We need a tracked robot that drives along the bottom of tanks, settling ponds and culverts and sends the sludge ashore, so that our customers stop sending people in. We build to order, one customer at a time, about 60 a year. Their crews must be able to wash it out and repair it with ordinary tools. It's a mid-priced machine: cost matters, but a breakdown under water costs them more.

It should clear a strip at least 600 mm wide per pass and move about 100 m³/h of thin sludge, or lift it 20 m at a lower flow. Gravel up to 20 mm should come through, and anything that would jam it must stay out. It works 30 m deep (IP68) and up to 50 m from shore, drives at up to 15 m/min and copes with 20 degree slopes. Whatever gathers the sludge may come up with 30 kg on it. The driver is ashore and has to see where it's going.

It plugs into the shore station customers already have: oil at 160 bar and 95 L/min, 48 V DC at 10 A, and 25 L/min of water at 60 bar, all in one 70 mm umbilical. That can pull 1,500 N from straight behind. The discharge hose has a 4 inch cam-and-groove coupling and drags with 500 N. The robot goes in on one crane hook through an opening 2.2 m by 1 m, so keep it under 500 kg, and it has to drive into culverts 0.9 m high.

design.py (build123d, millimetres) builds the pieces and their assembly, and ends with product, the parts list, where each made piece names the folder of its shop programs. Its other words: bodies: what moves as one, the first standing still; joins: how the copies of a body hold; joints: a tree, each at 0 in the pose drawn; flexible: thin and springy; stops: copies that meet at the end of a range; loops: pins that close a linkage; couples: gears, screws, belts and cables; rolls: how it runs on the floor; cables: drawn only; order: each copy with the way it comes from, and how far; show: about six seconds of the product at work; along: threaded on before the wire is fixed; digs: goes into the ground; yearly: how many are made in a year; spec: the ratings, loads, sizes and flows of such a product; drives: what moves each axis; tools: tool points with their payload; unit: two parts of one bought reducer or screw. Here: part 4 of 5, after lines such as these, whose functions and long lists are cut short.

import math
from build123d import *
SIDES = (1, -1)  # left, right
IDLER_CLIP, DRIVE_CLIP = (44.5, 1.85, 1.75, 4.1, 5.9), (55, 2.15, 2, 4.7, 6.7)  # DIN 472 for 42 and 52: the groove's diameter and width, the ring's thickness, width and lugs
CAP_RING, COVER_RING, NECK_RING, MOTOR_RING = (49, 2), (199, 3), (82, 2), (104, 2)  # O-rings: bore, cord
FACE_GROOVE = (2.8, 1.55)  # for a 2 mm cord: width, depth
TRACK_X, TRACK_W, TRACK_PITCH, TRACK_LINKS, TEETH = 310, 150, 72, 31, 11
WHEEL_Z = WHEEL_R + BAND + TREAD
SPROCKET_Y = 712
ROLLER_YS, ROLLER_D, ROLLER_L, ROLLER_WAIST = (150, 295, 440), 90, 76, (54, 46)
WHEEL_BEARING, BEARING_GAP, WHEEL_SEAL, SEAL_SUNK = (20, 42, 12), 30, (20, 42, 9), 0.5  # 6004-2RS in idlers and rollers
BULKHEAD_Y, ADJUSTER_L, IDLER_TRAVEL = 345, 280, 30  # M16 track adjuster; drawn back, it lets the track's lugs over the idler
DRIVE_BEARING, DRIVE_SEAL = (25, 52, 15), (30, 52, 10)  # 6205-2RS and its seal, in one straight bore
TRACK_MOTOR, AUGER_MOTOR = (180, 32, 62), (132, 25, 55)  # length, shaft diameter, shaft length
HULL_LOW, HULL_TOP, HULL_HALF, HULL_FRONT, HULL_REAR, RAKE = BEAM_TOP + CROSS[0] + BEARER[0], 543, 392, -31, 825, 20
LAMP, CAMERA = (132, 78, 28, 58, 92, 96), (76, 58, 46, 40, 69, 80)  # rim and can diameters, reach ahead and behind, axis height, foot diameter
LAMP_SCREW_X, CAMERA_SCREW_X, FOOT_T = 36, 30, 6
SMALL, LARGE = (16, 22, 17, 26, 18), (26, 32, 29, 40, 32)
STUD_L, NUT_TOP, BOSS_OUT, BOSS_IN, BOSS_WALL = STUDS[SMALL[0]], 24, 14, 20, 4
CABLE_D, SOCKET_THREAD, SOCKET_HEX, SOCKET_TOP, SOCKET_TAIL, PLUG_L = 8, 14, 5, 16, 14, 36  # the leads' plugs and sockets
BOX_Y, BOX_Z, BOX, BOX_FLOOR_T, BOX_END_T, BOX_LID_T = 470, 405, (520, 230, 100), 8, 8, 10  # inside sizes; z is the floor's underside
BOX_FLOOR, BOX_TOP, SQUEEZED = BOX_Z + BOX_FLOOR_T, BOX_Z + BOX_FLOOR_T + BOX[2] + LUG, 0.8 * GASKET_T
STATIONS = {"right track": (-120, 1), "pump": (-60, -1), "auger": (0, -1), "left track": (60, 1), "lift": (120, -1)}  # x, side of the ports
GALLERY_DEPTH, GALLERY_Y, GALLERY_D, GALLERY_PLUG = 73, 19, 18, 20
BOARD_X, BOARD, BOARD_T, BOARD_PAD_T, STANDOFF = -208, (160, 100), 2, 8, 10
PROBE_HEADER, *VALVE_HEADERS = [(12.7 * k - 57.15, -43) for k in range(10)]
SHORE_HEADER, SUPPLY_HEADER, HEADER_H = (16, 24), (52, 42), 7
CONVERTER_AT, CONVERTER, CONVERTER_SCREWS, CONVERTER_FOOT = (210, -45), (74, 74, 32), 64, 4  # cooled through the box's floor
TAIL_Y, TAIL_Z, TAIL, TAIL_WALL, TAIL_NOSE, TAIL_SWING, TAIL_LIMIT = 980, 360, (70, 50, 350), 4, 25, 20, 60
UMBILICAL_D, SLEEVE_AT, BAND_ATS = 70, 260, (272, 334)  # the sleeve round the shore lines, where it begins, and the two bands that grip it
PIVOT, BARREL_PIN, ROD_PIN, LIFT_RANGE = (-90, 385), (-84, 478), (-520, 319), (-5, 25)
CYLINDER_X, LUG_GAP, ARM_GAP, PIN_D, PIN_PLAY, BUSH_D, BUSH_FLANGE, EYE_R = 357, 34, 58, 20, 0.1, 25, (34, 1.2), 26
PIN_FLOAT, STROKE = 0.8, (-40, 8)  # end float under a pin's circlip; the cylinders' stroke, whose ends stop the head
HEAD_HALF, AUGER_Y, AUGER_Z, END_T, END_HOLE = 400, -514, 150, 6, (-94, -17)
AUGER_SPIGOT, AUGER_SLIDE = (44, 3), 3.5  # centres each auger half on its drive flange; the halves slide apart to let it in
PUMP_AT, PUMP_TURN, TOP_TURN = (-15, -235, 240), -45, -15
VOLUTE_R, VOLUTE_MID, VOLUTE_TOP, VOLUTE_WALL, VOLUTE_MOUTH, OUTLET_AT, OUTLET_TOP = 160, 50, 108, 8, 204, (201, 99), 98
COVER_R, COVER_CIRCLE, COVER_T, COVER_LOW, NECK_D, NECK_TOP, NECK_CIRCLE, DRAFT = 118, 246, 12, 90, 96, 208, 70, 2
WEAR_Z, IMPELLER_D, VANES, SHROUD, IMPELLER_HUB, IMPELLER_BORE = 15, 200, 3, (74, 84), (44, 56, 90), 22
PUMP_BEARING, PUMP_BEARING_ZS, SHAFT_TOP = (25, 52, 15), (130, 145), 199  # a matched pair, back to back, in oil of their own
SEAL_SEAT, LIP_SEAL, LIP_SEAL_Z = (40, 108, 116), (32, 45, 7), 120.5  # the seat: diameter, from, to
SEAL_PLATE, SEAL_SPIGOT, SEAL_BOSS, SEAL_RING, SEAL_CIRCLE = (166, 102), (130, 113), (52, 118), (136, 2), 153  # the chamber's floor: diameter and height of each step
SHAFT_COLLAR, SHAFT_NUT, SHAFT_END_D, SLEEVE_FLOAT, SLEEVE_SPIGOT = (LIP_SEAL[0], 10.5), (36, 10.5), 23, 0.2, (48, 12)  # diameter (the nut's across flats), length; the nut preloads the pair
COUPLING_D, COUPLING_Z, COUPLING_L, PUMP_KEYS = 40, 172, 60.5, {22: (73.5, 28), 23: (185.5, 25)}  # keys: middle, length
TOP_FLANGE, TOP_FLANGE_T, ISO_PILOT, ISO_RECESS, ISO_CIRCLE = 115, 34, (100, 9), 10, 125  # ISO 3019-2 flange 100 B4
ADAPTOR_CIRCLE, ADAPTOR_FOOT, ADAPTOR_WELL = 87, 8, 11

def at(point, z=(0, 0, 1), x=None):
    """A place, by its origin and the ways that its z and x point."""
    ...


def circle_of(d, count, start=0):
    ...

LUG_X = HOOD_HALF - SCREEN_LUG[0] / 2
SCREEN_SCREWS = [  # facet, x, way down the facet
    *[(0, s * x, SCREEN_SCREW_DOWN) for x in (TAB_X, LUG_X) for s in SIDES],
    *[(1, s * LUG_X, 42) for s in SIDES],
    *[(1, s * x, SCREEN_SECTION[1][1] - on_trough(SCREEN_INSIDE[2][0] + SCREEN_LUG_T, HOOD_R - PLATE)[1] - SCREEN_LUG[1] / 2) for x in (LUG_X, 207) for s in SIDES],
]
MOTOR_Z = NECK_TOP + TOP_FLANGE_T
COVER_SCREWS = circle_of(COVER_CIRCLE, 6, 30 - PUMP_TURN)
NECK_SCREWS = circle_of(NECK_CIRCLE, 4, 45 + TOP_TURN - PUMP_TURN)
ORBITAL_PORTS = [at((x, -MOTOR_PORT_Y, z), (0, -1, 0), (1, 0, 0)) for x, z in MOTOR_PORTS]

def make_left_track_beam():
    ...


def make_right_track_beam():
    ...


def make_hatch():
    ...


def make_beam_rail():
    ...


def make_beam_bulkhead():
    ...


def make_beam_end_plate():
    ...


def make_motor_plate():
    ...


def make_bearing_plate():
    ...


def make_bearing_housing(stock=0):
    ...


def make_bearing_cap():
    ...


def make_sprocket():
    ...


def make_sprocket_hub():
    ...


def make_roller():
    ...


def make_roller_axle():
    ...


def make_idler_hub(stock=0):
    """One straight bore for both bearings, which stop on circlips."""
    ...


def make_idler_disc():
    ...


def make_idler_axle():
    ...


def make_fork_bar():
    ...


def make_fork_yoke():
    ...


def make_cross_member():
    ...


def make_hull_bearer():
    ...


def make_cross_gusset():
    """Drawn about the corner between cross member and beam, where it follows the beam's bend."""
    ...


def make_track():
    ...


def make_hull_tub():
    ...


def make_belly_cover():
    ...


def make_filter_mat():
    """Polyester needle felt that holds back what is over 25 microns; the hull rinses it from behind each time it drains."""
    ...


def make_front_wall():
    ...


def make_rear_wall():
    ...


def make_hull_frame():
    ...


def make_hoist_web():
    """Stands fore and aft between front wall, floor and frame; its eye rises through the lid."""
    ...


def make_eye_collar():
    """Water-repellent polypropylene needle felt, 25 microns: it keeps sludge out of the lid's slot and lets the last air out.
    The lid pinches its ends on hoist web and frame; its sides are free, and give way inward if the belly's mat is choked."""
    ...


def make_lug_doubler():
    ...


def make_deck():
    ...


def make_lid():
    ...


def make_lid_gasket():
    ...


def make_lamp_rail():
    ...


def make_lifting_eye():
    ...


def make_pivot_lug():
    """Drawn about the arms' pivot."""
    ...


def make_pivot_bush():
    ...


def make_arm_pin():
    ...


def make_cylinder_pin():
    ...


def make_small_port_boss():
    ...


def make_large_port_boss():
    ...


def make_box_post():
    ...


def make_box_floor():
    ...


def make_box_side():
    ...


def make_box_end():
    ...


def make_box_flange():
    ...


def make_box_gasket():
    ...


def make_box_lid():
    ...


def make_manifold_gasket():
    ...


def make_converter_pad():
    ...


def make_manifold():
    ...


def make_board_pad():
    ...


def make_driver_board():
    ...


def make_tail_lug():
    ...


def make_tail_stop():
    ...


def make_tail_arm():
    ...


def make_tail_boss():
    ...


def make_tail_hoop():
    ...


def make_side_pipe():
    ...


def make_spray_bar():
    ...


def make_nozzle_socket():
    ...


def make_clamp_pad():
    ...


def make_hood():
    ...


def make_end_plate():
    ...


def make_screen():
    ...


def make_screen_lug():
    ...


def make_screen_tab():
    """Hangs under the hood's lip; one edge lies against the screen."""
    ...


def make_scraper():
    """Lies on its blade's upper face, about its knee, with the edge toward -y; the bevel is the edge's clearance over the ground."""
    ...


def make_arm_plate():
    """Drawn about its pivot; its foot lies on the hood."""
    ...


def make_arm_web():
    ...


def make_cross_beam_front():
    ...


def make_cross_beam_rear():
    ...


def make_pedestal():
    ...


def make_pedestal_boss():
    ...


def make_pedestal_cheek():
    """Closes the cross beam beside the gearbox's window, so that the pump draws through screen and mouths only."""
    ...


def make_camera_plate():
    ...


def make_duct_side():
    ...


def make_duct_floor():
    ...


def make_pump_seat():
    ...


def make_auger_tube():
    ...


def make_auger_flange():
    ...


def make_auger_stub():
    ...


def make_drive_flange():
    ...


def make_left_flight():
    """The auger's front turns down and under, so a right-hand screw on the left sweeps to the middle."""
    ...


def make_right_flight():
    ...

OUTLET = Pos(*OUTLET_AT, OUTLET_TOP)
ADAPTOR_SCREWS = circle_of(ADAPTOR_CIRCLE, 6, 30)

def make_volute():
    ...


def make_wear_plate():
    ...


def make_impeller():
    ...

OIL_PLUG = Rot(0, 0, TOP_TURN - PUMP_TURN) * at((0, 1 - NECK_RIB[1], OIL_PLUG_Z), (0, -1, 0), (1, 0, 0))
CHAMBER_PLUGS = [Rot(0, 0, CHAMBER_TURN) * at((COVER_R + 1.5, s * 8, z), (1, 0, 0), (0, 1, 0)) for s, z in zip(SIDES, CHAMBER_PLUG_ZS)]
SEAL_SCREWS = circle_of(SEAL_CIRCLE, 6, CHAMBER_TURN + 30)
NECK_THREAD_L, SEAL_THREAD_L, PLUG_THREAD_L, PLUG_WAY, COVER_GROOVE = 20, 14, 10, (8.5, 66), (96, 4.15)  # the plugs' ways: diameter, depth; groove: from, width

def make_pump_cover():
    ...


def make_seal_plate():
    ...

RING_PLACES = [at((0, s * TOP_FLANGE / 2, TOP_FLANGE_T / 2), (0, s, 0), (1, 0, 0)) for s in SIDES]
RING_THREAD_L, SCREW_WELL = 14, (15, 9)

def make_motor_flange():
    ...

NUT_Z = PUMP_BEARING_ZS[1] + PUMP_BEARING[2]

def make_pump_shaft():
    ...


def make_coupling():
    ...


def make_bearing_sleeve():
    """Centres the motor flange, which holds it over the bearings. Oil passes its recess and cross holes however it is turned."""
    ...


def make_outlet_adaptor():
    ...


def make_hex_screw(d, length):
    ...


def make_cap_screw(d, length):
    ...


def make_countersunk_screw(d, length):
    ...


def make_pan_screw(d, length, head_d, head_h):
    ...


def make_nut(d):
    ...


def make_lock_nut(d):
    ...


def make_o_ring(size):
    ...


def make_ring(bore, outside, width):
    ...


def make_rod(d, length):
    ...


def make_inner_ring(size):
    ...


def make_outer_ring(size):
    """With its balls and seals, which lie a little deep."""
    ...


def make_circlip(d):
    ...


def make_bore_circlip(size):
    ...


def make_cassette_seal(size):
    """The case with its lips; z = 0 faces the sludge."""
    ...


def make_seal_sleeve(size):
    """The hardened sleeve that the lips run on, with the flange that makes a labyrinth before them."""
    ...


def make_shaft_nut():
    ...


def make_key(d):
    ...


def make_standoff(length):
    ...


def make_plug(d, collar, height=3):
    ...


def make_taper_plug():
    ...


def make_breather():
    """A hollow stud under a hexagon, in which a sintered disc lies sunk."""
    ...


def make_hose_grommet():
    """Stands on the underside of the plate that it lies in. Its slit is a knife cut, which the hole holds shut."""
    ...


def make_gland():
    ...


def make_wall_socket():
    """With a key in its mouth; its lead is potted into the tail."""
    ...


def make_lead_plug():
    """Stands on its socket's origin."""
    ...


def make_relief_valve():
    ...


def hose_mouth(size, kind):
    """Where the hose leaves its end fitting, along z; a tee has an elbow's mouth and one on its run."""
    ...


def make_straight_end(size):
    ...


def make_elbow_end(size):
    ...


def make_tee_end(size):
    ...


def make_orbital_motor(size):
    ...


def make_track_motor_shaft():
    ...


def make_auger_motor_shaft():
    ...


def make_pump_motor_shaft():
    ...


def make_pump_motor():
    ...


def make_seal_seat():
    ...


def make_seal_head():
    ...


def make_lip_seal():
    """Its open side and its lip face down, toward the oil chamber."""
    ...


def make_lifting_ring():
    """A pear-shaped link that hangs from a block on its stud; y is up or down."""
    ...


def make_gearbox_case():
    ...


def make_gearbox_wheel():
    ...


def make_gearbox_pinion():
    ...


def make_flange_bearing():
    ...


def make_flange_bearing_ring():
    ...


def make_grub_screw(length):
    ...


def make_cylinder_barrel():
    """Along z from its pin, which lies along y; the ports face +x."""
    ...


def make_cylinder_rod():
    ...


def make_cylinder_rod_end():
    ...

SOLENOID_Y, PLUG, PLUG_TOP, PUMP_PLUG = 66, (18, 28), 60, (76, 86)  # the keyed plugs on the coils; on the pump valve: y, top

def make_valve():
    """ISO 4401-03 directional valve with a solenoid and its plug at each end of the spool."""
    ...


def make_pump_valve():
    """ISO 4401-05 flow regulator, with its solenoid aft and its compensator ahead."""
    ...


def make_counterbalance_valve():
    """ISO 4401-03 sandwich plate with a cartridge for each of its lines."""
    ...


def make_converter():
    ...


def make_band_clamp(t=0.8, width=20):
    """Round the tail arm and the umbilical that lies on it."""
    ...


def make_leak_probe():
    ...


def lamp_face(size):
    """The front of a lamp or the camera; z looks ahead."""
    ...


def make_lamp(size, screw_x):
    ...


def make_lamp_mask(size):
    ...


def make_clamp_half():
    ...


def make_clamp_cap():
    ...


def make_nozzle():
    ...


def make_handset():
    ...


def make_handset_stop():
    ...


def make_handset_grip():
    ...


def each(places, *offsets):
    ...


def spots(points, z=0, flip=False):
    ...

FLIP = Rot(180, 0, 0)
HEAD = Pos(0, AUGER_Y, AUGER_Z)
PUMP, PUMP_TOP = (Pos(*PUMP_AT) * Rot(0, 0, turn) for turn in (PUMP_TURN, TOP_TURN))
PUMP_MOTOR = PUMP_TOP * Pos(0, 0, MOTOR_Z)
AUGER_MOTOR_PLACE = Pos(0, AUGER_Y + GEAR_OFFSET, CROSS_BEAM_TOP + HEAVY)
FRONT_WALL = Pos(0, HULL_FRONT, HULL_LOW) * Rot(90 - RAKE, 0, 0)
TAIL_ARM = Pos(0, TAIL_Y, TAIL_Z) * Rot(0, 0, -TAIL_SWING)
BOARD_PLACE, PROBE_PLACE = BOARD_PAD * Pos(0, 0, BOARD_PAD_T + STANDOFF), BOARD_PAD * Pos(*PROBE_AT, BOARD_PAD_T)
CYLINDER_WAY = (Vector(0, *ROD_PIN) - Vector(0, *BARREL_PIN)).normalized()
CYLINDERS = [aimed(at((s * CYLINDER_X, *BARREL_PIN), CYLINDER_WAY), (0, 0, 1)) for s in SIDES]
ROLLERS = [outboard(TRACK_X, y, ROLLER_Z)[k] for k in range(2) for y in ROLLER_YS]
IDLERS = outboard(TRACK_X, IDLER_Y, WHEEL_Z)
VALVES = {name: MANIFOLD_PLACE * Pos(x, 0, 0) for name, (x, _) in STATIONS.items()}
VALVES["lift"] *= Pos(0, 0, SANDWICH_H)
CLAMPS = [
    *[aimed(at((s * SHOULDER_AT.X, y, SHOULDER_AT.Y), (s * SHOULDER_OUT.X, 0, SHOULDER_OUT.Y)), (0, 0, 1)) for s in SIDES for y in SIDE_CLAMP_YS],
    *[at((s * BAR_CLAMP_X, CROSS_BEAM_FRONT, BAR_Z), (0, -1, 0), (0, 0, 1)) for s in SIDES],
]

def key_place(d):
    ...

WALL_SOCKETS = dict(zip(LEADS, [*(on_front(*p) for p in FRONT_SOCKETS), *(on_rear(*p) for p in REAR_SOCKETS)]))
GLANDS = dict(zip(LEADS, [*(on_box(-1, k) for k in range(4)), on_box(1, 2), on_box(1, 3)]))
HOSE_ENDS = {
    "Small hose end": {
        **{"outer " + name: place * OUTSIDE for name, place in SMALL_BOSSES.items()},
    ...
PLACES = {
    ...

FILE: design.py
    "Adaptor O-ring": [PUMP * OUTLET * Pos(0, 0, FACE_GROOVE[1] - MOTOR_RING[1] / 2)],
    "Adaptor screw": each([PUMP * OUTLET], *spots(ADAPTOR_SCREWS, ADAPTOR_FOOT)),
    "Pump cover": [PUMP],
    "Cover O-ring": [PUMP * Pos(0, 0, COVER_GROOVE[0] + COVER_GROOVE[1] / 2)],
    "Cover screw": each([PUMP], *spots(COVER_SCREWS, VOLUTE_TOP + COVER_T)),
    "Oil plug": each([PUMP], OIL_PLUG, *CHAMBER_PLUGS),
    "Lip seal": [PUMP * Pos(0, 0, LIP_SEAL_Z)],
    "Seal plate": [PUMP],
    "Seal plate O-ring": [PUMP * Pos(0, 0, VOLUTE_TOP - FACE_GROOVE[1] + SEAL_RING[1] / 2)],
    "Seal plate screw": each([PUMP], *spots(SEAL_SCREWS, SEAL_PLATE[1], flip=True)),
    "Pump shaft": [PUMP_TOP],
    "Pump bearing inner ring": [PUMP_TOP * Pos(0, 0, z) for z in PUMP_BEARING_ZS],
    "Pump bearing outer ring": [PUMP_TOP * Pos(0, 0, z) for z in PUMP_BEARING_ZS],
    "Shaft nut": [PUMP_TOP * Pos(0, 0, NUT_Z)],
    "Seal seat": [PUMP_TOP * Pos(0, 0, SEAL_SEAT[1])],
    "Seal head": [PUMP_TOP * Pos(0, 0, IMPELLER_HUB[2])],
    "Impeller key": [key_place(IMPELLER_BORE)],
    "Coupling key": [key_place(SHAFT_END_D)],
    "Impeller": [PUMP_TOP],
    "Impeller washer": [PUMP_TOP * Pos(0, 0, IMPELLER_HUB[1]) * FLIP],
    "Impeller screw": [PUMP_TOP * Pos(0, 0, IMPELLER_HUB[1] - 3) * FLIP],
    "Coupling": [PUMP_TOP * Pos(0, 0, COUPLING_Z)],
    "Bearing sleeve": [PUMP_TOP * Pos(0, 0, NUT_Z)],
    "Motor flange": [PUMP_TOP * Pos(0, 0, NECK_TOP)],
    "Neck O-ring": [PUMP_TOP * Pos(0, 0, NECK_TOP + FACE_GROOVE[1] - NECK_RING[1] / 2)],
    "Motor O-ring": [PUMP_TOP * Pos(0, 0, MOTOR_Z - FACE_GROOVE[1] + MOTOR_RING[1] / 2)],
    "Neck screw": each([PUMP], *spots(NECK_SCREWS, MOTOR_Z - ISO_RECESS - SCREW_WELL[1])),
    "Lifting ring": [PUMP_TOP * Pos(0, 0, NECK_TOP) * place * Rot(0, 0, turn) for place, turn in zip(RING_PLACES, (180, 0))],
    "Pump motor": [PUMP_MOTOR],
    "Pump motor shaft": [PUMP_MOTOR],
    "Pump motor screw": each([PUMP_MOTOR], *spots(circle_of(ISO_CIRCLE, 4, 45), 14)),
    **{kind: list(ends.values()) for kind, ends in HOSE_ENDS.items()},
}


def placed(name, piece):
    return [place * piece for place in PLACES[name]]


if __name__ == "__main__":
    assembly = Compound(children=[
        *placed("Left track beam", make_left_track_beam()),  # Left track beam
        *placed("Right track beam", make_right_track_beam()),  # Right track beam
        *placed("Beam rail", make_beam_rail()),  # Beam rail
        *placed("Beam bulkhead", make_beam_bulkhead()),  # Beam bulkhead
        *placed("Beam end plate", make_beam_end_plate()),  # Beam end plate
        *placed("Motor plate", make_motor_plate()),  # Motor plate
        *placed("Bearing plate", make_bearing_plate()),  # Bearing plate
        *placed("Bearing housing", make_bearing_housing()),  # Bearing housing
        *placed("Cross member", make_cross_member()),  # Cross member
        *placed("Cross gusset", make_cross_gusset()),  # Cross gusset
        *placed("Hatch", make_hatch()),  # Hatch
        *placed("Hatch screw", make_hex_screw(5, 8)),  # Hatch screw
        *placed("Roller", make_roller()),  # Roller
        *placed("Roller axle", make_roller_axle()),  # Roller axle
        *placed("Roller screw", make_cap_screw(8, 25)),  # Roller screw
        *placed("Idler hub", make_idler_hub()),  # Idler hub
        *placed("Idler disc", make_idler_disc()),  # Idler disc
        *placed("Idler circlip", make_bore_circlip(IDLER_CLIP)),  # Idler circlip
        *placed("Idler axle", make_idler_axle()),  # Idler axle
        *placed("Wheel bearing inner ring", make_inner_ring(WHEEL_BEARING)),  # Wheel bearing inner ring
        *placed("Wheel bearing outer ring", make_outer_ring(WHEEL_BEARING)),  # Wheel bearing outer ring
        *placed("Wheel circlip", make_circlip(20)),  # Wheel circlip
        *placed("Wheel seal", make_cassette_seal(WHEEL_SEAL)),  # Wheel seal
        *placed("Wheel seal sleeve", make_seal_sleeve(WHEEL_SEAL)),  # Wheel seal sleeve
        *placed("Fork bar", make_fork_bar()),  # Fork bar
        *placed("Fork yoke", make_fork_yoke()),  # Fork yoke
        *placed("Idler screw", make_hex_screw(10, 25)),  # Idler screw
        *placed("Adjuster rod", make_rod(16, ADJUSTER_L)),  # Adjuster rod
        *placed("Adjuster nut", make_nut(16)),  # Adjuster nut
        *placed("Sprocket", make_sprocket()),  # Sprocket
        *placed("Sprocket hub", make_sprocket_hub()),  # Sprocket hub
        *placed("Sprocket screw", make_cap_screw(8, 25)),  # Sprocket screw
        *placed("Drive seal", make_cassette_seal(DRIVE_SEAL)),  # Drive seal
        *placed("Drive seal sleeve", make_seal_sleeve(DRIVE_SEAL)),  # Drive seal sleeve
        *placed("Housing circlip", make_bore_circlip(DRIVE_CLIP)),  # Housing circlip
        *placed("Drive bearing inner ring", make_inner_ring(DRIVE_BEARING)),  # Drive bearing inner ring
        *placed("Drive bearing outer ring", make_outer_ring(DRIVE_BEARING)),  # Drive bearing outer ring
        *placed("Drive circlip", make_circlip(25)),  # Drive circlip
        *placed("Bearing cap", make_bearing_cap()),  # Bearing cap
        *placed("Cap O-ring", make_o_ring(CAP_RING)),  # Cap O-ring
        *placed("Cap screw", make_countersunk_screw(6, 16)),  # Cap screw
        *placed("Track motor", make_orbital_motor(TRACK_MOTOR)),  # Track motor
        *placed("Track motor shaft", make_track_motor_shaft()),  # Track motor shaft
        *placed("Track motor washer", make_ring(12.2, 21.1, 2.5)),  # Track motor washer
        *placed("Track motor screw", make_cap_screw(12, 30)),  # Track motor screw
        *placed("Track", make_track()),  # Track
        *placed("Hull tub", make_hull_tub()),  # Hull tub
        *placed("Front wall", make_front_wall()),  # Front wall
        *placed("Rear wall", make_rear_wall()),  # Rear wall
        *placed("Hull frame", make_hull_frame()),  # Hull frame
        *placed("Hoist web", make_hoist_web()),  # Hoist web
        *placed("Lug doubler", make_lug_doubler()),  # Lug doubler
        *placed("Deck", make_deck()),  # Deck
        *placed("Hull bearer", make_hull_bearer()),  # Hull bearer
        *placed("Hull bolt", make_hex_screw(10, 25)),  # Hull bolt
        *placed("Hull nut", make_lock_nut(10)),  # Hull nut
        *placed("Pivot lug", make_pivot_lug()),  # Pivot lug
        *placed("Pivot bush", make_pivot_bush()),  # Pivot bush
        *placed("Small port boss", make_small_port_boss()),  # Small port boss
        *placed("Large port boss", make_large_port_boss()),  # Large port boss
        *placed("Flush plug", make_plug(LARGE[0], 31, 4)),  # Flush plug
        *placed("Breather", make_breather()),  # Breather
        *placed("Hose grommet", make_hose_grommet()),  # Hose grommet
        *placed("Filter mat", make_filter_mat()),  # Filter mat
        *placed("Belly cover", make_belly_cover()),  # Belly cover
        *placed("Belly screw", make_hex_screw(6, 12)),  # Belly screw
        *placed("Wall socket", make_wall_socket()),  # Wall socket
        *placed("Lead plug", make_lead_plug()),  # Lead plug
        *placed("Shore socket", make_wall_socket()),  # Shore socket
        *placed("Shore plug", make_lead_plug()),  # Shore plug
        *placed("Box post", make_box_post()),  # Box post
        *placed("Box floor", make_box_floor()),  # Box floor
        *placed("Box side", make_box_side()),  # Box side
        *placed("Box end", make_box_end()),  # Box end
        *placed("Box flange", make_box_flange()),  # Box flange
        *placed("Box gasket", make_box_gasket()),  # Box gasket
        *placed("Box lid", make_box_lid()),  # Box lid
        *placed("Box lid washer", make_ring(6.4, 12, 1.6)),  # Box lid washer
        *placed("Box lid screw", make_hex_screw(6, 25)),  # Box lid screw
        *placed("Post screw", make_cap_screw(8, 20)),  # Post screw
        *placed("Gland", make_gland()),  # Gland
        *placed("Relief valve", make_relief_valve()),  # Relief valve
        *placed("Manifold", make_manifold()),  # Manifold
        *placed("Manifold gasket", make_manifold_gasket()),  # Manifold gasket
        *placed("Manifold screw", make_hex_screw(6, 20)),  # Manifold screw
        *placed("Gallery plug", make_plug(GALLERY_PLUG, 25)),  # Gallery plug
        *placed("Port plug", make_plug(16, 21)),  # Port plug
        *placed("Pump valve", make_pump_valve()),  # Pump valve
        *placed("Track valve", make_valve()),  # Track valve
        *placed("Auger valve", make_valve()),  # Auger valve
        *placed("Lift valve", make_valve()),  # Lift valve
        *placed("Counterbalance valve", make_counterbalance_valve()),  # Counterbalance valve
        *placed("Valve screw", make_cap_screw(5, 50)),  # Valve screw
        *placed("Lift valve screw", make_cap_screw(5, 90)),  # Lift valve screw
        *placed("Pump valve screw", make_cap_screw(6, 90)),  # Pump valve screw
        *placed("Leak probe", make_leak_probe()),  # Leak probe
        *placed("Probe screw", make_cap_screw(5, 20)),  # Probe screw
        *placed("Converter pad", make_converter_pad()),  # Converter pad
        *placed("Converter", make_converter()),  # Converter
        *placed("Converter screw", make_cap_screw(5, 12)),  # Converter screw
        *placed("Board pad", make_board_pad()),  # Board pad
        *placed("Board standoff", make_standoff(STANDOFF)),  # Board standoff
        *placed("Board support", make_standoff(STANDOFF)),  # Board support
        *placed("Driver board", make_driver_board()),  # Driver board
        *placed("Board screw", make_pan_screw(3, 8, 5.6, 2.4)),  # Board screw
        *placed("Lid gasket", make_lid_gasket()),  # Lid gasket
        *placed("Eye collar", make_eye_collar()),  # Eye collar
        *placed("Lid", make_lid()),  # Lid
        *placed("Lid washer", make_ring(8.4, 16, 1.6)),  # Lid washer
        *placed("Lid screw", make_hex_screw(8, 20)),  # Lid screw
        *placed("Lamp rail", make_lamp_rail()),  # Lamp rail
        *placed("Lifting eye", make_lifting_eye()),  # Lifting eye
        *placed("Lamp", make_lamp(LAMP, LAMP_SCREW_X)),  # Lamp
        *placed("Lamp mask", make_lamp_mask(LAMP)),  # Lamp mask
        *placed("Lamp screw", make_hex_screw(5, 12)),  # Lamp screw
        *placed("Handset", make_handset()),  # Handset
        *placed("Handset grip", make_handset_grip()),  # Handset grip
        *placed("Handset stop", make_handset_stop()),  # Handset stop
        *placed("Tail lug", make_tail_lug()),  # Tail lug
        *placed("Tail stop", make_tail_stop()),  # Tail stop
        *placed("Tail arm", make_tail_arm()),  # Tail arm
        *placed("Tail boss", make_tail_boss()),  # Tail boss
        *placed("Tail hoop", make_tail_hoop()),  # Tail hoop
        *placed("Band clamp", make_band_clamp()),  # Band clamp
        *placed("Clamp pad", make_clamp_pad()),  # Clamp pad
        *placed("Clamp half", make_clamp_half()),  # Clamp half
        *placed("Clamp cap", make_clamp_cap()),  # Clamp cap
        *placed("Clamp screw", make_cap_screw(6, 45)),  # Clamp screw
        *placed("Side pipe", make_side_pipe()),  # Side pipe
        *placed("Spray bar", make_spray_bar()),  # Spray bar
        *placed("Nozzle socket", make_nozzle_socket()),  # Nozzle socket
        *placed("Nozzle", make_nozzle()),  # Nozzle
        *placed("Hood", make_hood()),  # Hood
        *placed("End plate", make_end_plate()),  # End plate
        *placed("Screen", make_screen()),  # Screen
        *placed("Screen tab", make_screen_tab()),  # Screen tab
        *placed("Screen lug", make_screen_lug()),  # Screen lug
        *placed("Screen screw", make_pan_screw(6, 12, 12, 4.6)),  # Screen screw
        *placed("Scraper", make_scraper()),  # Scraper
        *placed("Scraper bolt", make_hex_screw(8, 25)),  # Scraper bolt
        *placed("Scraper nut", make_lock_nut(8)),  # Scraper nut
        *placed("Arm plate", make_arm_plate()),  # Arm plate
        *placed("Arm web", make_arm_web()),  # Arm web
        *placed("Cross beam front", make_cross_beam_front()),  # Cross beam front
        *placed("Cross beam rear", make_cross_beam_rear()),  # Cross beam rear
        *placed("Pedestal", make_pedestal()),  # Pedestal
        *placed("Pedestal boss", make_pedestal_boss()),  # Pedestal boss
        *placed("Pedestal cheek", make_pedestal_cheek()),  # Pedestal cheek
        *placed("Camera plate", make_camera_plate()),  # Camera plate
        *placed("Camera", make_lamp(CAMERA, CAMERA_SCREW_X)),  # Camera
        *placed("Camera mask", make_lamp_mask(CAMERA)),  # Camera mask
        *placed("Duct side", make_duct_side()),  # Duct side
        *placed("Duct floor", make_duct_floor()),  # Duct floor
        *placed("Pump seat", make_pump_seat()),  # Pump seat
        *placed("Arm pin", make_arm_pin()),  # Arm pin
        *placed("Cylinder pin", make_cylinder_pin()),  # Cylinder pin
        *placed("Pin circlip", make_circlip(20)),  # Pin circlip
        *placed("Cylinder barrel", make_cylinder_barrel()),  # Cylinder barrel
        *placed("Cylinder rod", make_cylinder_rod()),  # Cylinder rod
        *placed("Cylinder rod end", make_cylinder_rod_end()),  # Cylinder rod end
        *placed("Gearbox case", make_gearbox_case()),  # Gearbox case
        *placed("Gearbox wheel", make_gearbox_wheel()),  # Gearbox wheel
        *placed("Gearbox pinion", make_gearbox_pinion()),  # Gearbox pinion
        *placed("Auger motor", make_orbital_motor(AUGER_MOTOR)),  # Auger motor
        *placed("Auger motor shaft", make_auger_motor_shaft()),  # Auger motor shaft
        *placed("Auger motor screw", make_cap_screw(12, 55)),  # Auger motor screw
        *placed("Drive flange", make_drive_flange()),  # Drive flange
        *placed("Auger flange", make_auger_flange()),  # Auger flange
        *placed("Auger screw", make_hex_screw(8, 16)),  # Auger screw
        *placed("Auger tube", make_auger_tube()),  # Auger tube
        *placed("Left flight", make_left_flight()),  # Left flight
        *placed("Right flight", make_right_flight()),  # Right flight
        *placed("Auger stub", make_auger_stub()),  # Auger stub
        *placed("Flange bearing", make_flange_bearing()),  # Flange bearing
        *placed("Flange bearing ring", make_flange_bearing_ring()),  # Flange bearing ring
        *placed("Grub screw", make_grub_screw(8)),  # Grub screw
        *placed("Bearing bolt", make_hex_screw(14, 40)),  # Bearing bolt
        *placed("Bearing washer", make_ring(15, 28, 2.5)),  # Bearing washer
        *placed("Bearing nut", make_nut(14)),  # Bearing nut
        *placed("Volute", make_volute()),  # Volute
        *placed("Wear plate", make_wear_plate()),  # Wear plate
        *placed("Seat screw", make_cap_screw(10, 35)),  # Seat screw
        *placed("Outlet adaptor", make_outlet_adaptor()),  # Outlet adaptor
        *placed("Adaptor O-ring", make_o_ring(MOTOR_RING)),  # Adaptor O-ring
        *placed("Adaptor screw", make_cap_screw(6, 20)),  # Adaptor screw
        *placed("Pump cover", make_pump_cover()),  # Pump cover
        *placed("Cover O-ring", make_o_ring(COVER_RING)),  # Cover O-ring
        *placed("Cover screw", make_hex_screw(8, 25)),  # Cover screw
        *placed("Oil plug", make_taper_plug()),  # Oil plug
        *placed("Lip seal", make_lip_seal()),  # Lip seal
        *placed("Seal plate", make_seal_plate()),  # Seal plate
        *placed("Seal plate O-ring", make_o_ring(SEAL_RING)),  # Seal plate O-ring
        *placed("Seal plate screw", make_cap_screw(5, 16)),  # Seal plate screw
        *placed("Pump shaft", make_pump_shaft()),  # Pump shaft
        *placed("Pump bearing inner ring", make_inner_ring(PUMP_BEARING)),  # Pump bearing inner ring
        *placed("Pump bearing outer ring", make_outer_ring(PUMP_BEARING)),  # Pump bearing outer ring
        *placed("Shaft nut", make_shaft_nut()),  # Shaft nut
        *placed("Seal seat", make_seal_seat()),  # Seal seat
        *placed("Seal head", make_seal_head()),  # Seal head
        *placed("Impeller key", make_key(IMPELLER_BORE)),  # Impeller key
        *placed("Coupling key", make_key(SHAFT_END_D)),  # Coupling key
        *placed("Impeller", make_impeller()),  # Impeller
        *placed("Impeller washer", make_ring(8.4, 32, 3)),  # Impeller washer
        *placed("Impeller screw", make_hex_screw(8, 25)),  # Impeller screw
        *placed("Coupling", make_coupling()),  # Coupling
        *placed("Bearing sleeve", make_bearing_sleeve()),  # Bearing sleeve
        *placed("Motor flange", make_motor_flange()),  # Motor flange
        *placed("Neck O-ring", make_o_ring(NECK_RING)),  # Neck O-ring
        *placed("Motor O-ring", make_o_ring(MOTOR_RING)),  # Motor O-ring
        *placed("Neck screw", make_cap_screw(8, 30)),  # Neck screw
        *placed("Lifting ring", make_lifting_ring()),  # Lifting ring
        *placed("Pump motor", make_pump_motor()),  # Pump motor
        *placed("Pump motor shaft", make_pump_motor_shaft()),  # Pump motor shaft
        *placed("Pump motor screw", make_hex_screw(10, 30)),  # Pump motor screw
        *placed("Small hose end", make_straight_end(SMALL)),  # Small hose end
        *placed("Small elbow", make_elbow_end(SMALL)),  # Small elbow
        *placed("Tee", make_tee_end(SMALL)),  # Tee
        *placed("Large hose end", make_straight_end(LARGE)),  # Large hose end
        *placed("Large elbow", make_elbow_end(LARGE)),  # Large elbow
    ])


# ---------------------------------------------------------------- the product

S235, S355, C45, ALLOY, WEAR, STAINLESS = "mild steel S235", "structural steel S355", "steel C45", "alloy steel 42CrMo4", "wear steel 450 HB", "stainless steel 304"
GREEN, YELLOW, BLACK, ZINC, DARK, RUBBER = "#7ccb52 paint", "#dcc01e paint", "#1c1e24 paint", "zinc steel", "blackened steel", "black rubber"
TRACK_MOTOR_NAME = "orbital hydraulic motor 250 cm3, SAE A flange, 32 mm keyed shaft, 160 bar"
AUGER_MOTOR_NAME = "orbital hydraulic motor 50 cm3, SAE A flange, 25 mm keyed shaft, 160 bar"
PUMP_MOTOR_NAME = "bent-axis hydraulic piston motor 32 cm3, ISO 100 flange, 25 mm keyed shaft, 350 bar, with make-up valve for running down"
CYLINDER_NAME = "hydraulic cylinder 32/20, 424 closed, stroke 48 by a stop tube, eye ends for 20 mm pins, 210 bar"
GEARBOX_NAME = "sealed right-angle hypoid gearbox 2.5:1, offset 40, through shaft 30, 300 N m"
UCF_NAME = "four-bolt flange bearing size 208 with triple-lip seals for wet work, shaft 40"
ANGULAR_BEARING = "angular contact ball bearing 7205 B, 25 x 52 x 15, ground for pairing back to back"
WHEEL_SEAL_NAME, DRIVE_SEAL_NAME = (f"cassette shaft seal {d} x {outside} x {width} for mud, nbr, three lips on a hardened sleeve, 5 bar" for d, outside, width in (WHEEL_SEAL, DRIVE_SEAL))
SEAL_NAME = "mechanical shaft seal 25 mm, silicon carbide faces"
LAMP_NAME = "underwater LED lamp 24 V 9 W, IP68, with stand"
CAMERA_NAME = "underwater camera 1080p with LED ring, 24 V 5 W, IP68, with stand"
HANDSET_NAME = "radio remote control handset with stop button"


def made(material, finish, *names):
    return {name: {"folder": name.lower().replace(" ", "_"), "material": material, "finish": finish} for name in names}


def unit(name, material, finish, grams, threads=()):
    return {"bought": name, "material": material, "finish": finish, "grams": grams, **({"threads": threads} if threads else {})}


def male(d, pitch, length):
    return {"male": True, "d": d, "pitch": pitch, "from": [0, 0, 0], "to": [0, 0, -length]}


def female(d, pitch, mouth, depth=STUD_L + 2):
    return {"male": False, "d": d, "pitch": pitch, "from": list(mouth.position), "to": list((mouth * Pos(0, 0, -depth)).position)}


ORBITAL_THREADS = [female(SMALL[0], 1.5, port) for port in ORBITAL_PORTS]
PLUG_THREAD = female(SOCKET_THREAD, 1, at((0, 0, SOCKET_HEX + 1), (0, 0, -1)), SOCKET_TOP - SOCKET_HEX - 1)
SOCKET_THREADS = [male(16, 1.5, 6), {**PLUG_THREAD, "male": True}]


def every(*names):
    return [f"{name}-{k + 1}" for name in names for k in range(len(PLACES[name]))]


def share(k, count, *names):
    """Of each piece's copies, the k-th of so many equal shares."""
    return [copy for name in names for copies in [every(name)] for copy in copies[k * len(copies) // count:(k + 1) * len(copies) // count]]


def hose_end(name):
    """The copy of the fitting with this name, its place and its size."""
    kind = next(kind for kind, ends in HOSE_ENDS.items() if name in ends)
    return f"{kind}-{list(HOSE_ENDS[kind]).index(name) + 1}", HOSE_ENDS[kind][name], LARGE if "Large" in kind else SMALL


def fittings(*starts):
    return [hose_end(name)[0] for ends in HOSE_ENDS.values() for name in ends if name.startswith(starts)]


def place_of(copy):
    name, _, number = copy.rpartition("-")
    return PLACES[name][int(number) - 1]


def joined(kind, copies, hosts):
    """Each copy with its host; the copies are dealt out evenly."""
    copies, hosts = (every(names) if isinstance(names, str) else names for names in (copies, hosts))
    return [[copy, hosts[k * len(hosts) // len(copies)], kind] for k, copy in enumerate(copies)]


def put(copies, way=1, travel=40):
    """Steps that bring these copies from one way: a vector, or their own z (1) or -z (-1)."""
    steps = {}
    for copy in every(copies) if isinstance(copies, str) else copies:
        source = way if isinstance(way, tuple) else Plane(place_of(copy)).z_dir * way
        steps.setdefault(tuple(round(v, 5) + 0.0 for v in source), []).append(copy)
    return [{"put": copies, "from": source, "travel": travel} for source, copies in steps.items()]


def lead_in(copies, *path):
    """Steps that bring these copies in one by one; path runs outward from their place, and a number in it is a move along their own z."""
    return [{"put": [copy], "path": [[round(v, 3) + 0.0 for v in (move if isinstance(move, tuple) else Plane(place_of(copy)).z_dir * move)] for move in path]}
            for copy in (every(copies) if isinstance(copies, str) else copies)]


def first(*copies):
    return [{"put": list(copies)}]


def group(name, way, travel, *steps):
    """What is built aside, and then put on; way may be a path of several moves."""
    how = {"path": way} if isinstance(way, list) else {"from": way, "travel": travel}
    return [{"group": name, "steps": [step for some in steps for step in some]}, {"put": ["@" + name], **(how if way else {})}]


ABOVE, BELOW, AHEAD, ASTERN, LEFT, RIGHT = (0, 0, 1), (0, 0, -1), (0, -1, 0), (0, 1, 0), (1, 0, 0), (-1, 0, 0)
OUT, IN = (LEFT, RIGHT), (RIGHT, LEFT)
BEAMS = ["Left track beam-1", "Right track beam-1"]
WHEELS = every("Roller", "Idler hub")
AXLES = every("Roller axle", "Idler axle")
PIPES = every("Side pipe", "Spray bar")
FLIGHT_SETS = [every("Left flight"), every("Right flight")]
SIDE_NAMES = ("left", "right")


def track_frame_steps(k):
    """Once it is welded, the motor's pilot and the bearing's seat are bored in line, in one set-up."""
    part = lambda *names: share(k, 2, *names)
    return group(f"{SIDE_NAMES[k]} track frame", BELOW, 150, first(BEAMS[k]), put(part("Beam bulkhead"), BELOW, 130), put(part("Beam rail"), BELOW, 60),
                 put(part("Beam end plate"), ASTERN), put(part("Motor plate", "Bearing plate"), ASTERN), put(part("Bearing housing")))

def wheel_steps(k, *wheel):
    """The axle goes in, then a bearing, its circlip and its seal from each end."""
    rings = zip(*(share(k, len(WHEELS), name) for name in ("Wheel bearing inner ring", "Wheel bearing outer ring")))
    seals = zip(*(share(k, len(WHEELS), name) for name in ("Wheel seal", "Wheel seal sleeve")))
    return [*wheel, put([AXLES[k]], 1, 110), *[put(pair) for pair in rings], put(share(k, len(WHEELS), "Wheel circlip")), *[put(pair, -1) for pair in seals]]


def track_unit_steps(k):
    part, count = lambda *names: share(k, 2, *names), len(ROLLER_YS)
    yoke_nut, front_nut, rear_nut = part("Adjuster nut")
    return [
        *group(f"{SIDE_NAMES[k]} idler", AHEAD, 470, *wheel_steps(2 * count + k, first(*part("Idler hub")), put(part("Idler disc"), 1, 60), put(part("Idler circlip"))),
               group(f"{SIDE_NAMES[k]} fork", ASTERN, 170, first(*part("Fork yoke")), put(part("Fork bar"), AHEAD)), put(part("Idler screw")),
               put(part("Adjuster rod"), ASTERN), put([yoke_nut], ASTERN, 280), put([front_nut], ASTERN, 85)),
        *put([rear_nut], ASTERN, 50),
        *[step for r in range(k * count, (k + 1) * count) for step in group(f"roller {r + 1}", BELOW, 80, *wheel_steps(r, first(WHEELS[r])))],
        *put(part("Roller screw")), *put(part("Hatch"), OUT[k]), *put(part("Hatch screw")),
        *put(part("Housing circlip")), *put(part("Drive seal", "Drive seal sleeve"), IN[k], 20),
        *put(part("Sprocket"), ASTERN, 220), *put(part("Sprocket hub"), IN[k], 140), *lead_in(part("Sprocket screw"), 110, (0, 300, 0)),
        *put(part("Drive bearing inner ring", "Drive bearing outer ring")), *put(part("Drive circlip")),
        *group(f"{SIDE_NAMES[k]} cap", OUT[k], 40, first(*part("Bearing cap")), put(part("Cap O-ring"), -1, 15)), *put(part("Cap screw")),
        *put(part("Track motor", "Track motor shaft"), 1, 70), *put(part("Track motor washer"), 1, 10), *put(part("Track motor screw"), 1, 35),
        {"put": part("Track"), "in_place": "wound"},  # levered over the wheels while the adjuster is slack
    ]


def clamp_steps(pipe):
    """One spray pipe with its sockets and nozzles, into its two clamps."""
    part = lambda *names: share(pipe, 3, *names)
    way = tuple(Plane(CLAMPS[2 * pipe]).z_dir)
    return [*put(part("Clamp half")[0::2], way), *group(f"spray pipe {pipe + 1}", way, 60, first(PIPES[pipe]), put(part("Nozzle socket")), put(part("Nozzle"))),
            *put(part("Clamp half")[1::2], way), *put(part("Clamp cap")), *put(part("Clamp screw"), 1, 50)]


def auger_steps(k):
    """Goes in from the front, near the middle, and then outward until its bolts stand through the end plate."""
    part = lambda *names: share(k, 2, *names)
    flights = [step for copy in FLIGHT_SETS[k] for step in put([copy], tuple(Plane(place_of(copy)).y_dir * SIDES[k]), 60)]
    bearing = group(f"{SIDE_NAMES[k]} auger bearing", OUT[k], 70, first(*part("Flange bearing", "Flange bearing ring")), put(part("Bearing bolt"), 1, 50))
    return group(f"{SIDE_NAMES[k]} auger", [Vector(IN[k]) * 55, (0, -250, 0)], None, first(*part("Auger tube")), put(part("Auger flange"), -1), put(part("Auger stub"), 1, 70),
                 flights, bearing)


WALL_WAY = tuple(Plane(FRONT_WALL).z_dir)
HULL_STEPS = group(
    "hull", ABOVE, 100, first("Hull tub-1"), put("Hull frame", AHEAD, 300), put("Hoist web", AHEAD, 260), put("Hull bearer", BELOW), put("Box post", ABOVE, 260),
    put("Front wall"), put("Rear wall", ASTERN), put("Small port boss"), put("Large port boss"), put("Deck", ABOVE, 80), put("Lug doubler"),
    put("Pivot lug", WALL_WAY), put("Tail lug", ASTERN), put("Tail stop", 1, 90), put(every("Clamp pad")[:4]), put("Pivot bush", 1, 20))
VALVE_STEPS = group(
    "valve box", ABOVE, 260, first("Box floor-1"), put(every("Board pad", "Converter pad")), put("Box side", ABOVE), put("Box end", ABOVE, 110), put("Box flange"),
    group("manifold", BELOW, 40, first("Manifold-1"), put("Gallery plug", 1, 20), put(fittings("manifold"), 1, 20), put("Manifold gasket")), put("Manifold screw", 1, 130),
    put("Gland"), put("Relief valve"), put(["Port plug-1"]),
    *[put(name, 1, 130) for name in ("Counterbalance valve", "Lift valve", "Pump valve", "Track valve", "Auger valve", "Valve screw", "Lift valve screw", "Pump valve screw",
                                     "Leak probe", "Probe screw", "Converter", "Converter screw", "Board standoff", "Board support", "Driver board", "Board screw")])
AUGER_HALVES = {copy: list(Vector(OUT[k]) * AUGER_SLIDE) for k in range(2) for copy in [*share(k, 2, "Auger flange", "Auger tube", "Auger stub"), *FLIGHT_SETS[k]]}
GEARBOX_STEPS = group("gearbox", [(0, 0, -34), (0, -18, -5), (0, -250, -50)], None, first(*every("Gearbox case", "Gearbox wheel", "Gearbox pinion")), put("Drive flange"))
GEARBOX_STEPS[-1]["aside"] = AUGER_HALVES
PUMP_STEPS = group(
    "pump cartridge", ABOVE, 120, first("Pump cover-1"), put("Cover O-ring", BELOW, 20), put("Lip seal", BELOW, 50),
    group("pump rotor", ABOVE, 170, first("Pump shaft-1"), *[put(share(k, 2, "Pump bearing inner ring", "Pump bearing outer ring"), ABOVE, 80) for k in range(2)],
          put("Shaft nut", 1, 50), put("Coupling key", tuple(Plane(PUMP_TOP).x_dir), 15)),
    group("seal carrier", BELOW, 80, first("Seal plate-1"), put("Seal seat", BELOW, 30), put("Seal plate O-ring", 1, 20)), put("Seal plate screw", 1, 30),
    put("Seal head", BELOW, 80), put("Impeller key", tuple(Plane(PUMP_TOP).x_dir), 15), put("Impeller", BELOW, 60),
    put("Impeller washer"), put("Impeller screw"), put("Coupling", 1, 60), put("Bearing sleeve", 1, 80), put("Neck O-ring"), put("Motor flange"), put("Neck screw", 1, 60),
    put("Motor O-ring"),
    put("Oil plug"), put("Lifting ring"), put(every("Pump motor", "Pump motor shaft"), 1, 60), [step for copy in every("Pump motor screw") for step in lead_in([copy], 35, tuple(place_of(copy).position - PUMP_MOTOR.position))])
HEAD_STEPS = group(
    "head", AHEAD, 120, first("Hood-1"), put(["End plate-1"], LEFT), put(["End plate-2"], RIGHT), put("Screen lug"), put("Screen tab", AHEAD), put(every("Duct floor"), ASTERN),
    put(["Duct side-1"], LEFT), put(["Duct side-2"], RIGHT), put("Pump seat"), put(every("Arm plate")[0::2], ABOVE), put(["Arm web-1"], LEFT), put(["Arm web-2"], RIGHT),
    put(["Arm plate-2"], LEFT), put(["Arm plate-4"], RIGHT), put(every("Cross beam front", "Cross beam rear"), ABOVE, 100), put("Pedestal cheek", ABOVE, 80),
    group("pedestal", ABOVE, 40, first("Pedestal-1"), put("Pedestal boss", BELOW)), put("Camera plate"),
    put(every("Clamp pad")[4:]), put("Scraper", BELOW), put("Scraper bolt"), put("Scraper nut", 1, 20),
    auger_steps(0), auger_steps(1), GEARBOX_STEPS,
    [step for copy in sorted(every("Auger screw"), key=lambda copy: -place_of(copy).position.Y) for step in lead_in([copy], 18, (0, 0, (place_of(copy).position.Z - AUGER_Z) / 3), (0, -250, 0))],
    put(every("Auger motor", "Auger motor shaft"), 1, 70), put("Auger motor screw", 1, 60),
    put("Bearing washer"), put("Bearing nut"), put("Grub screw", 1, 20),  # last, so that the bearings settle in line with the gearbox
    put("Screen", AHEAD), put("Screen screw"),
    group("pump casing", ABOVE, 60, first("Volute-1"), put("Wear plate", 1, 110), put("Adaptor O-ring"), put("Outlet adaptor"), put("Adaptor screw", 1, 80)),
    put("Seat screw"), PUMP_STEPS, put("Cover screw", 1, 30),
    put(every("Camera", "Camera mask"), ABOVE), put(every("Lamp screw")[8:], 1, 12))
# Screws in tapped holes go in with thread locker, and the hose ends' studs have their own seals.
ORDER = [
    *first("Cross member-1", "Cross member-2"), *track_frame_steps(0), *track_frame_steps(1), *[step for k in range(2) for step in put(share(k, 2, "Cross gusset"), IN[k])],
    *track_unit_steps(0), *track_unit_steps(1),
    *put(fittings("motor left", "motor right"), 1, 20),
    *HULL_STEPS, *put("Hull bolt", 1, 30), *[step for k, s in enumerate(SIDES) for step in lead_in(share(k, 2, "Hull nut"), 16, (0, s * 60, 0), (0, 0, -220))],
    *put(every("Wall socket", "Shore socket")), *put(every("Flush plug", "Breather")),
    *group("tail", ASTERN, 120, first("Tail arm-1"), put("Tail boss", 1, 70), put("Tail hoop", 1, 100)), *put(["Arm pin-5"], 1, 90),
    *put(fittings("outer"), 1, 20),
    *[step for copy in fittings("inner") for step in lead_in([copy], 20, (0, min(max(place_of(copy).position.Y, 112), 700) - place_of(copy).position.Y, 0), (0, 0, 260))],
    *VALVE_STEPS, *put("Post screw", 1, 160), *put("Box gasket"), *put("Box lid"), *put("Box lid washer"), *put("Box lid screw"),
    {"put": every("Hose grommet"), "in_place": "opened"},  # opened at its slit, laid round the hose and worked into the hole
    *put("Filter mat", BELOW, 30), *put("Belly cover", BELOW, 30), *put("Belly screw", 1, 20),
    *HEAD_STEPS, *put(every("Arm pin")[:2], 1, 90),
    *[step for k in range(2) for step in put(share(k, 2, "Cylinder barrel", "Cylinder rod", "Cylinder rod end"), tuple(Plane(CYLINDERS[k]).x_dir), 100)],
    *put(every("Arm pin")[2:4], 1, 90), *put("Cylinder pin", 1, 70), *put("Pin circlip", 1, 10),
    *clamp_steps(0), *clamp_steps(1), *clamp_steps(2), *put(["Port plug-2"]),
    *put(fittings("cylinder", "motor auger", "motor pump", "motor drain", "left", "right", "water"), 1, 20),
    *put("Lid gasket"), *put("Eye collar", 1, 70), *group("lid", ABOVE, 60, first("Lid-1"), put("Lamp rail"), put("Lifting eye", ABOVE)), *put("Lid washer"), *put("Lid screw"),
    *[step for k in range(4) for step in put(share(k, 4, "Lamp", "Lamp mask"), ABOVE)], *put(every("Lamp screw")[:8], 1, 12), *put(every("Lead plug", "Shore plug"), 1, 20),
    *put(every("Handset", "Handset grip", "Handset stop"), ABOVE),
    {"put": every("Band clamp"), "in_place": "wound"},
]

BODIES = {
    "frame": ["Hull tub-1"],
    "head": [
        *every("Hood", "End plate", "Screen", "Screen lug", "Screen tab", "Screen screw", "Scraper", "Scraper bolt", "Scraper nut", "Arm plate", "Arm web", "Cross beam front",
               "Cross beam rear", "Pedestal", "Pedestal boss", "Pedestal cheek", "Camera plate", "Camera", "Camera mask", "Duct side", "Duct floor", "Pump seat", "Gearbox case", "Auger motor",
               "Auger motor screw", "Flange bearing", "Bearing bolt", "Bearing washer", "Bearing nut", "Volute", "Wear plate", "Seat screw", "Outlet adaptor", "Adaptor O-ring", "Adaptor screw",
               "Pump cover", "Cover O-ring", "Neck O-ring", "Motor O-ring", "Cover screw", "Oil plug", "Pump bearing outer ring", "Seal seat", "Bearing sleeve", "Motor flange", "Neck screw", "Lifting ring",
               "Lip seal", "Seal plate", "Seal plate O-ring", "Seal plate screw", "Pump motor", "Pump motor screw", "Spray bar"),
        *share(2, 3, "Clamp pad", "Clamp half", "Clamp cap", "Clamp screw", "Nozzle socket", "Nozzle"), *every("Lamp screw")[8:], *every("Arm pin")[:4], *every("Pin circlip")[:4],
        *fittings("motor auger", "motor pump", "motor drain", "left bar", "right bar"),
    ],
    "auger": every("Gearbox wheel", "Drive flange", "Auger flange", "Auger screw", "Auger tube", "Left flight", "Right flight", "Auger stub", "Flange bearing ring", "Grub screw"),
    "auger pinion": every("Gearbox pinion", "Auger motor shaft"),
    "impeller": every("Pump shaft", "Pump bearing inner ring", "Shaft nut", "Seal head", "Impeller key", "Coupling key", "Impeller", "Impeller washer", "Impeller screw", "Coupling", "Pump motor shaft"),
    "tail": every("Tail arm", "Tail boss", "Tail hoop", "Band clamp"),
    **{f"{side} sprocket": share(k, 2, "Sprocket", "Sprocket hub", "Sprocket screw", "Drive seal sleeve", "Drive bearing inner ring", "Drive circlip", "Track motor shaft") for k, side in enumerate(SIDE_NAMES)},
    **{f"{side} idler": [*share(k, 2, "Idler hub", "Idler disc", "Idler circlip"), *share(len(ROLLERS) + k, len(WHEELS), "Wheel bearing outer ring", "Wheel seal")] for k, side in enumerate(SIDE_NAMES)},
    **{f"roller {k + 1}": [WHEELS[k], *share(k, len(WHEELS), "Wheel bearing outer ring", "Wheel seal")] for k in range(len(ROLLERS))},
    **{f"{side} barrel": [f"Cylinder barrel-{k + 1}", *fittings("cylinder " + side)] for k, side in enumerate(SIDE_NAMES)},
    **{f"{side} rod": share(k, 2, "Cylinder rod", "Cylinder rod end") for k, side in enumerate(SIDE_NAMES)},
}

# The welds are MIG, but TIG on the stainless pipes; those of valve box and pipes are continuous, and tested for leaks.
JOINS = [
    *[join for name in ("Beam rail", "Beam bulkhead", "Beam end plate") for join in joined("weld", name, BEAMS)],
    *joined("weld", "Motor plate", "Beam end plate"), *joined("weld", "Bearing plate", "Beam end plate"), *joined("weld", "Bearing housing", "Bearing plate"),
    *[[member, beam, "weld"] for member in every("Cross member") for beam in BEAMS], *joined("weld", "Cross gusset", BEAMS), *joined("weld", "Cross gusset", 2 * every("Cross member")),
    *joined("weld", "Idler disc", "Idler hub"), *joined("weld", "Fork bar", "Fork yoke"),
    *joined("press", "Wheel bearing outer ring", WHEELS), *joined("press", "Wheel bearing inner ring", AXLES), *joined("press", "Wheel seal", WHEELS),
    *joined("press", "Wheel seal sleeve", AXLES), *joined("press", "Drive seal sleeve", "Sprocket hub"),
    *joined("press", "Drive seal", "Bearing housing"), *joined("press", "Drive bearing outer ring", "Bearing housing"), *joined("press", "Drive bearing inner ring", "Sprocket hub"),
    *joined("weld", [*every("Front wall", "Rear wall", "Hull frame", "Hoist web", "Deck", "Hull bearer", "Box post"), *every("Clamp pad")[:4]], "Hull tub"),
    *joined("weld", [*every("Lug doubler", "Hoist web", "Deck"), *every("Small port boss")[:-1], *every("Large port boss")[:2]], "Front wall"),
    *joined("weld", [*every("Tail lug", "Deck"), every("Small port boss")[-1], *every("Large port boss")[2:]], "Rear wall"),
    *joined("snap", "Hose grommet", "Hull tub"), *joined("weld", "Pivot lug", "Lug doubler"), *joined("weld", "Hoist web", "Hull frame"), *joined("weld", "Hoist web", "Deck"),
    *joined("weld", every("Box side", "Box end", "Board pad", "Converter pad"), "Box floor"), *joined("weld", every("Box side", "Box end"), "Box flange"),
    *[[side, end, "weld"] for side in every("Box side") for end in every("Box end")],
    *joined("press", "Pivot bush", "Pivot lug"), *[[stop, lug, "weld"] for stop in every("Tail stop") for lug in every("Tail lug")],
    *joined("weld", every("Tail boss", "Tail hoop"), "Tail arm"), *joined("clamp", "Band clamp", "Tail arm"),
    *joined("weld", "Lamp rail", "Lid"), ["Lifting eye-1", "Lamp rail-2", "weld"],
    ["Handset-1", "Lid-1", "rests"],
    *joined("weld", "Nozzle socket", PIPES), *joined("clamp", every("Clamp half")[1::2], PIPES),
    *joined("weld", every("End plate", "Arm plate", "Cross beam front", "Cross beam rear", "Pedestal cheek", "Screen tab", "Duct side", "Pump seat"), "Hood"),
    *[[lug, "Hood-1" if abs(x) < LUG_X else f"End plate-{1 + (x < 0)}", "weld"] for lug, (_, x, _) in zip(every("Screen lug"), SCREEN_SCREWS[2:])],
    *joined("weld", "Arm plate", "Arm web"), *joined("weld", "Duct side", "Duct floor"), *joined("weld", "Duct side", "Pump seat"),
    *[[plate, wall, "weld"] for plate in every("Pedestal", "Camera plate") for wall in every("Cross beam front", "Cross beam rear")],
    *joined("weld", every("Clamp pad")[4:], "Cross beam front"), *joined("weld", every("Pedestal boss", "Pedestal cheek"), "Pedestal"),
    *[join for copies in ("Auger flange", "Auger stub", FLIGHT_SETS[0] + FLIGHT_SETS[1]) for join in joined("weld", copies, "Auger tube")],
    ["Lip seal-1", "Pump cover-1", "press"], ["Seal seat-1", "Seal plate-1", "press"], ["Seal head-1", "Pump shaft-1", "press"], *joined("press", "Pump bearing inner ring", "Pump shaft"),
]


def hinge(name, on, point, axis=LEFT, **more):
    return {"name": name, "type": "hinge", "on": on, "moves": name, "at": list(point), "axis": list(axis), **more}


JOINTS = [
    *[hinge(f"{side} sprocket", "frame", (s * TRACK_X, SPROCKET_Y, WHEEL_Z)) for s, side in zip(SIDES, SIDE_NAMES)],
    *[hinge(f"{side} idler", "frame", place.position) for place, side in zip(IDLERS, SIDE_NAMES)],
    *[hinge(f"roller {k + 1}", "frame", place.position) for k, place in enumerate(ROLLERS)],
    {**hinge("lift", "frame", (0, *PIVOT), RIGHT, range=LIFT_RANGE), "moves": "head"},
    *[hinge(f"{side} barrel", "frame", place.position, range=(-5, 25), axis=RIGHT) for place, side in zip(CYLINDERS, SIDE_NAMES)],
    *[{"name": f"{side} rod", "type": "slide", "on": f"{side} barrel", "moves": f"{side} rod", "at": [s * CYLINDER_X, *ROD_PIN], "axis": list(CYLINDER_WAY), "range": STROKE}
      for s, side in zip(SIDES, SIDE_NAMES)],
    hinge("auger", "head", HEAD.position),
    hinge("auger pinion", "head", AUGER_MOTOR_PLACE.position, ABOVE),
    hinge("impeller", "head", PUMP_AT, BELOW),
    hinge("tail", "frame", TAIL_ARM.position, ABOVE, range=(TAIL_SWING - TAIL_LIMIT, TAIL_SWING + TAIL_LIMIT), holds_by="load"),  # the umbilical swings it
]

BODY_OF = {copy: body for body, copies in BODIES.items() for copy in copies}


def mouth(body, place, depth=0):
    """Where a line leaves a fitting, a gland or a terminal, along the place's z."""
    return body, (place * Pos(0, 0, -depth)).position, Plane(place).z_dir


def via(body, *points):
    return [(body, Vector(p), None) for p in points]


def arriving(end):
    return end[0], end[1], -end[2]


def line(d, *stations):
    """Between its fixed ends a line runs smoothly through its points."""
    through = []
    for k, (body, point, way) in enumerate(stations):
        if way is None:
            chords = [b[1] - a[1] for a, b in zip(stations[max(k - 1, 0):k + 1], stations[max(k - 1, 0) + 1:k + 2])]
            way = sum((chord / chord.length**2 for chord in chords), Vector())
        through.append([body, [round(v, 2) for v in point], [round(v, 3) for v in way.normalized()]])
    return {"d": d, "finish": RUBBER, "through": through}


def socket(name):
    """The mouth of a hose end; "name run" is the straight leg of a tee."""
    copy, place, size = hose_end(name.removesuffix(" run"))
    kind = "run" if name.endswith(" run") else "straight" if "hose end" in copy else "elbow"
    return mouth(BODY_OF.get(copy, "frame"), place * hose_mouth(size, kind))


def hose(start, end, *points):
    """From fitting to fitting; the points of its first half move with the first one."""
    a, b, half = socket(start), socket(end), (len(points) + 1) // 2
    return line(hose_end(start.removesuffix(" run"))[2][2], a, *via(a[0], *points[:half]), *via(b[0], *points[half:]), arriving(b))


def track_hose(name, *points):
    """From the manifold down through its grommet to the motor."""
    motor = arriving(socket("motor " + name))
    grommet = "frame", Vector(motor[1].X, motor[1].Y, HULL_LOW), motor[2]
    return line(SMALL[2], socket("manifold " + name), *via("frame", *points), grommet, motor)


def mirrored(s, *points):
    return [(s * x, y, z) for x, y, z in points]


def plug(lead):
    return mouth("frame", WALL_SOCKETS[lead], -PLUG_L)


def header(place):
    return mouth("frame", BOARD_PLACE * Pos(*place, BOARD_T + HEADER_H))


def lamp_lead(lead, place, size, *points, body="frame"):
    """From the gland behind a lamp or the camera to its plug."""
    start = mouth(body, place * lamp_face(size) * Pos(0, -size[1] / 4, -size[2] - size[3] - 12) * FLIP)
    return line(CABLE_D, start, *via(body, points[0]), *via("frame", *points[1:]), arriving(plug(lead)))


def to_the_box(lead, *points):
    """A wall socket's potted lead, through the hull and its gland."""
    return [mouth("frame", WALL_SOCKETS[lead] * FLIP, -SOCKET_TAIL), *via("frame", *points), *[arriving(mouth("frame", GLANDS[lead], depth)) for depth in (-21, BOX_END_T - 1)]]


def shore_pair(z):
    """The shore socket's lead loses its sheath in the gland, and its pairs go on from there."""
    return arriving(mouth("frame", GLANDS["shore"] * Pos(0, z, 0), BOX_END_T - 1))


def converter_lead(x):
    return mouth("frame", PLACES["Converter"][0] * at((x, CONVERTER[1] / 2, 14), ASTERN))


def valve_lead(k, name, end):
    """Leaves the coil's plug toward the valve's middle, runs under the lid in a lane of its own, and drops to the k-th header."""
    y, top = PUMP_PLUG if name == "pump" else (SOLENOID_Y, PLUG_TOP)
    start, finish = mouth("frame", VALVES[name] * at((0, end * (y - PLUG[1] / 2), top - 5), (0, -end, 0))), header(VALVE_HEADERS[k])
    (x, _, low), (drop_x, drop_y, _), lane = start[1], finish[1], BOX_Y + LANE * (k - 4)
    if name == "right track":  # beside the board
        z, stations = low, []
    elif low < LANE_Z - 2 * LEAD_R:
        z, stations = LANE_Z, [((x, lane, LANE_Z - LEAD_R), ABOVE), ((x - LEAD_R, lane, LANE_Z), RIGHT), ((STATIONS["pump"][0] - 2 * LEAD_R, lane, LANE_Z), RIGHT)]
    else:
        z, stations = LANE_Z, [((x - LEAD_R * 1.5, lane, LANE_Z), RIGHT), ((STATIONS["pump"][0] - 2 * LEAD_R, lane, LANE_Z), RIGHT)]
    stations += [((drop_x + LEAD_R, drop_y, z), RIGHT), ((drop_x, drop_y, z - LEAD_R), BELOW)]
    return line(4, start, *[("frame", Vector(p), Vector(way)) for p, way in stations], arriving(finish))


def along_tail(x, along, z):
    return "tail", (TAIL_ARM * Pos(x, along, TAIL[1] / 2 + UMBILICAL_D / 2 + z)).position, Plane(TAIL_ARM).y_dir


def from_shore(name, x, z, *points):
    return line(hose_end(name)[2][2], socket(name), *via("frame", *points), along_tail(x, SLEEVE_AT, z))


LANE, LANE_Z, LEAD_R = 8, BOX_TOP - 10, 20  # spacing, height and bend radius of the valves' leads
SOLENOIDS = [("auger", -1), ("right track", -1), ("lift", -1), ("left track", -1), ("left track", 1), ("lift", 1), ("right track", 1), ("auger", 1), ("pump", 1)]
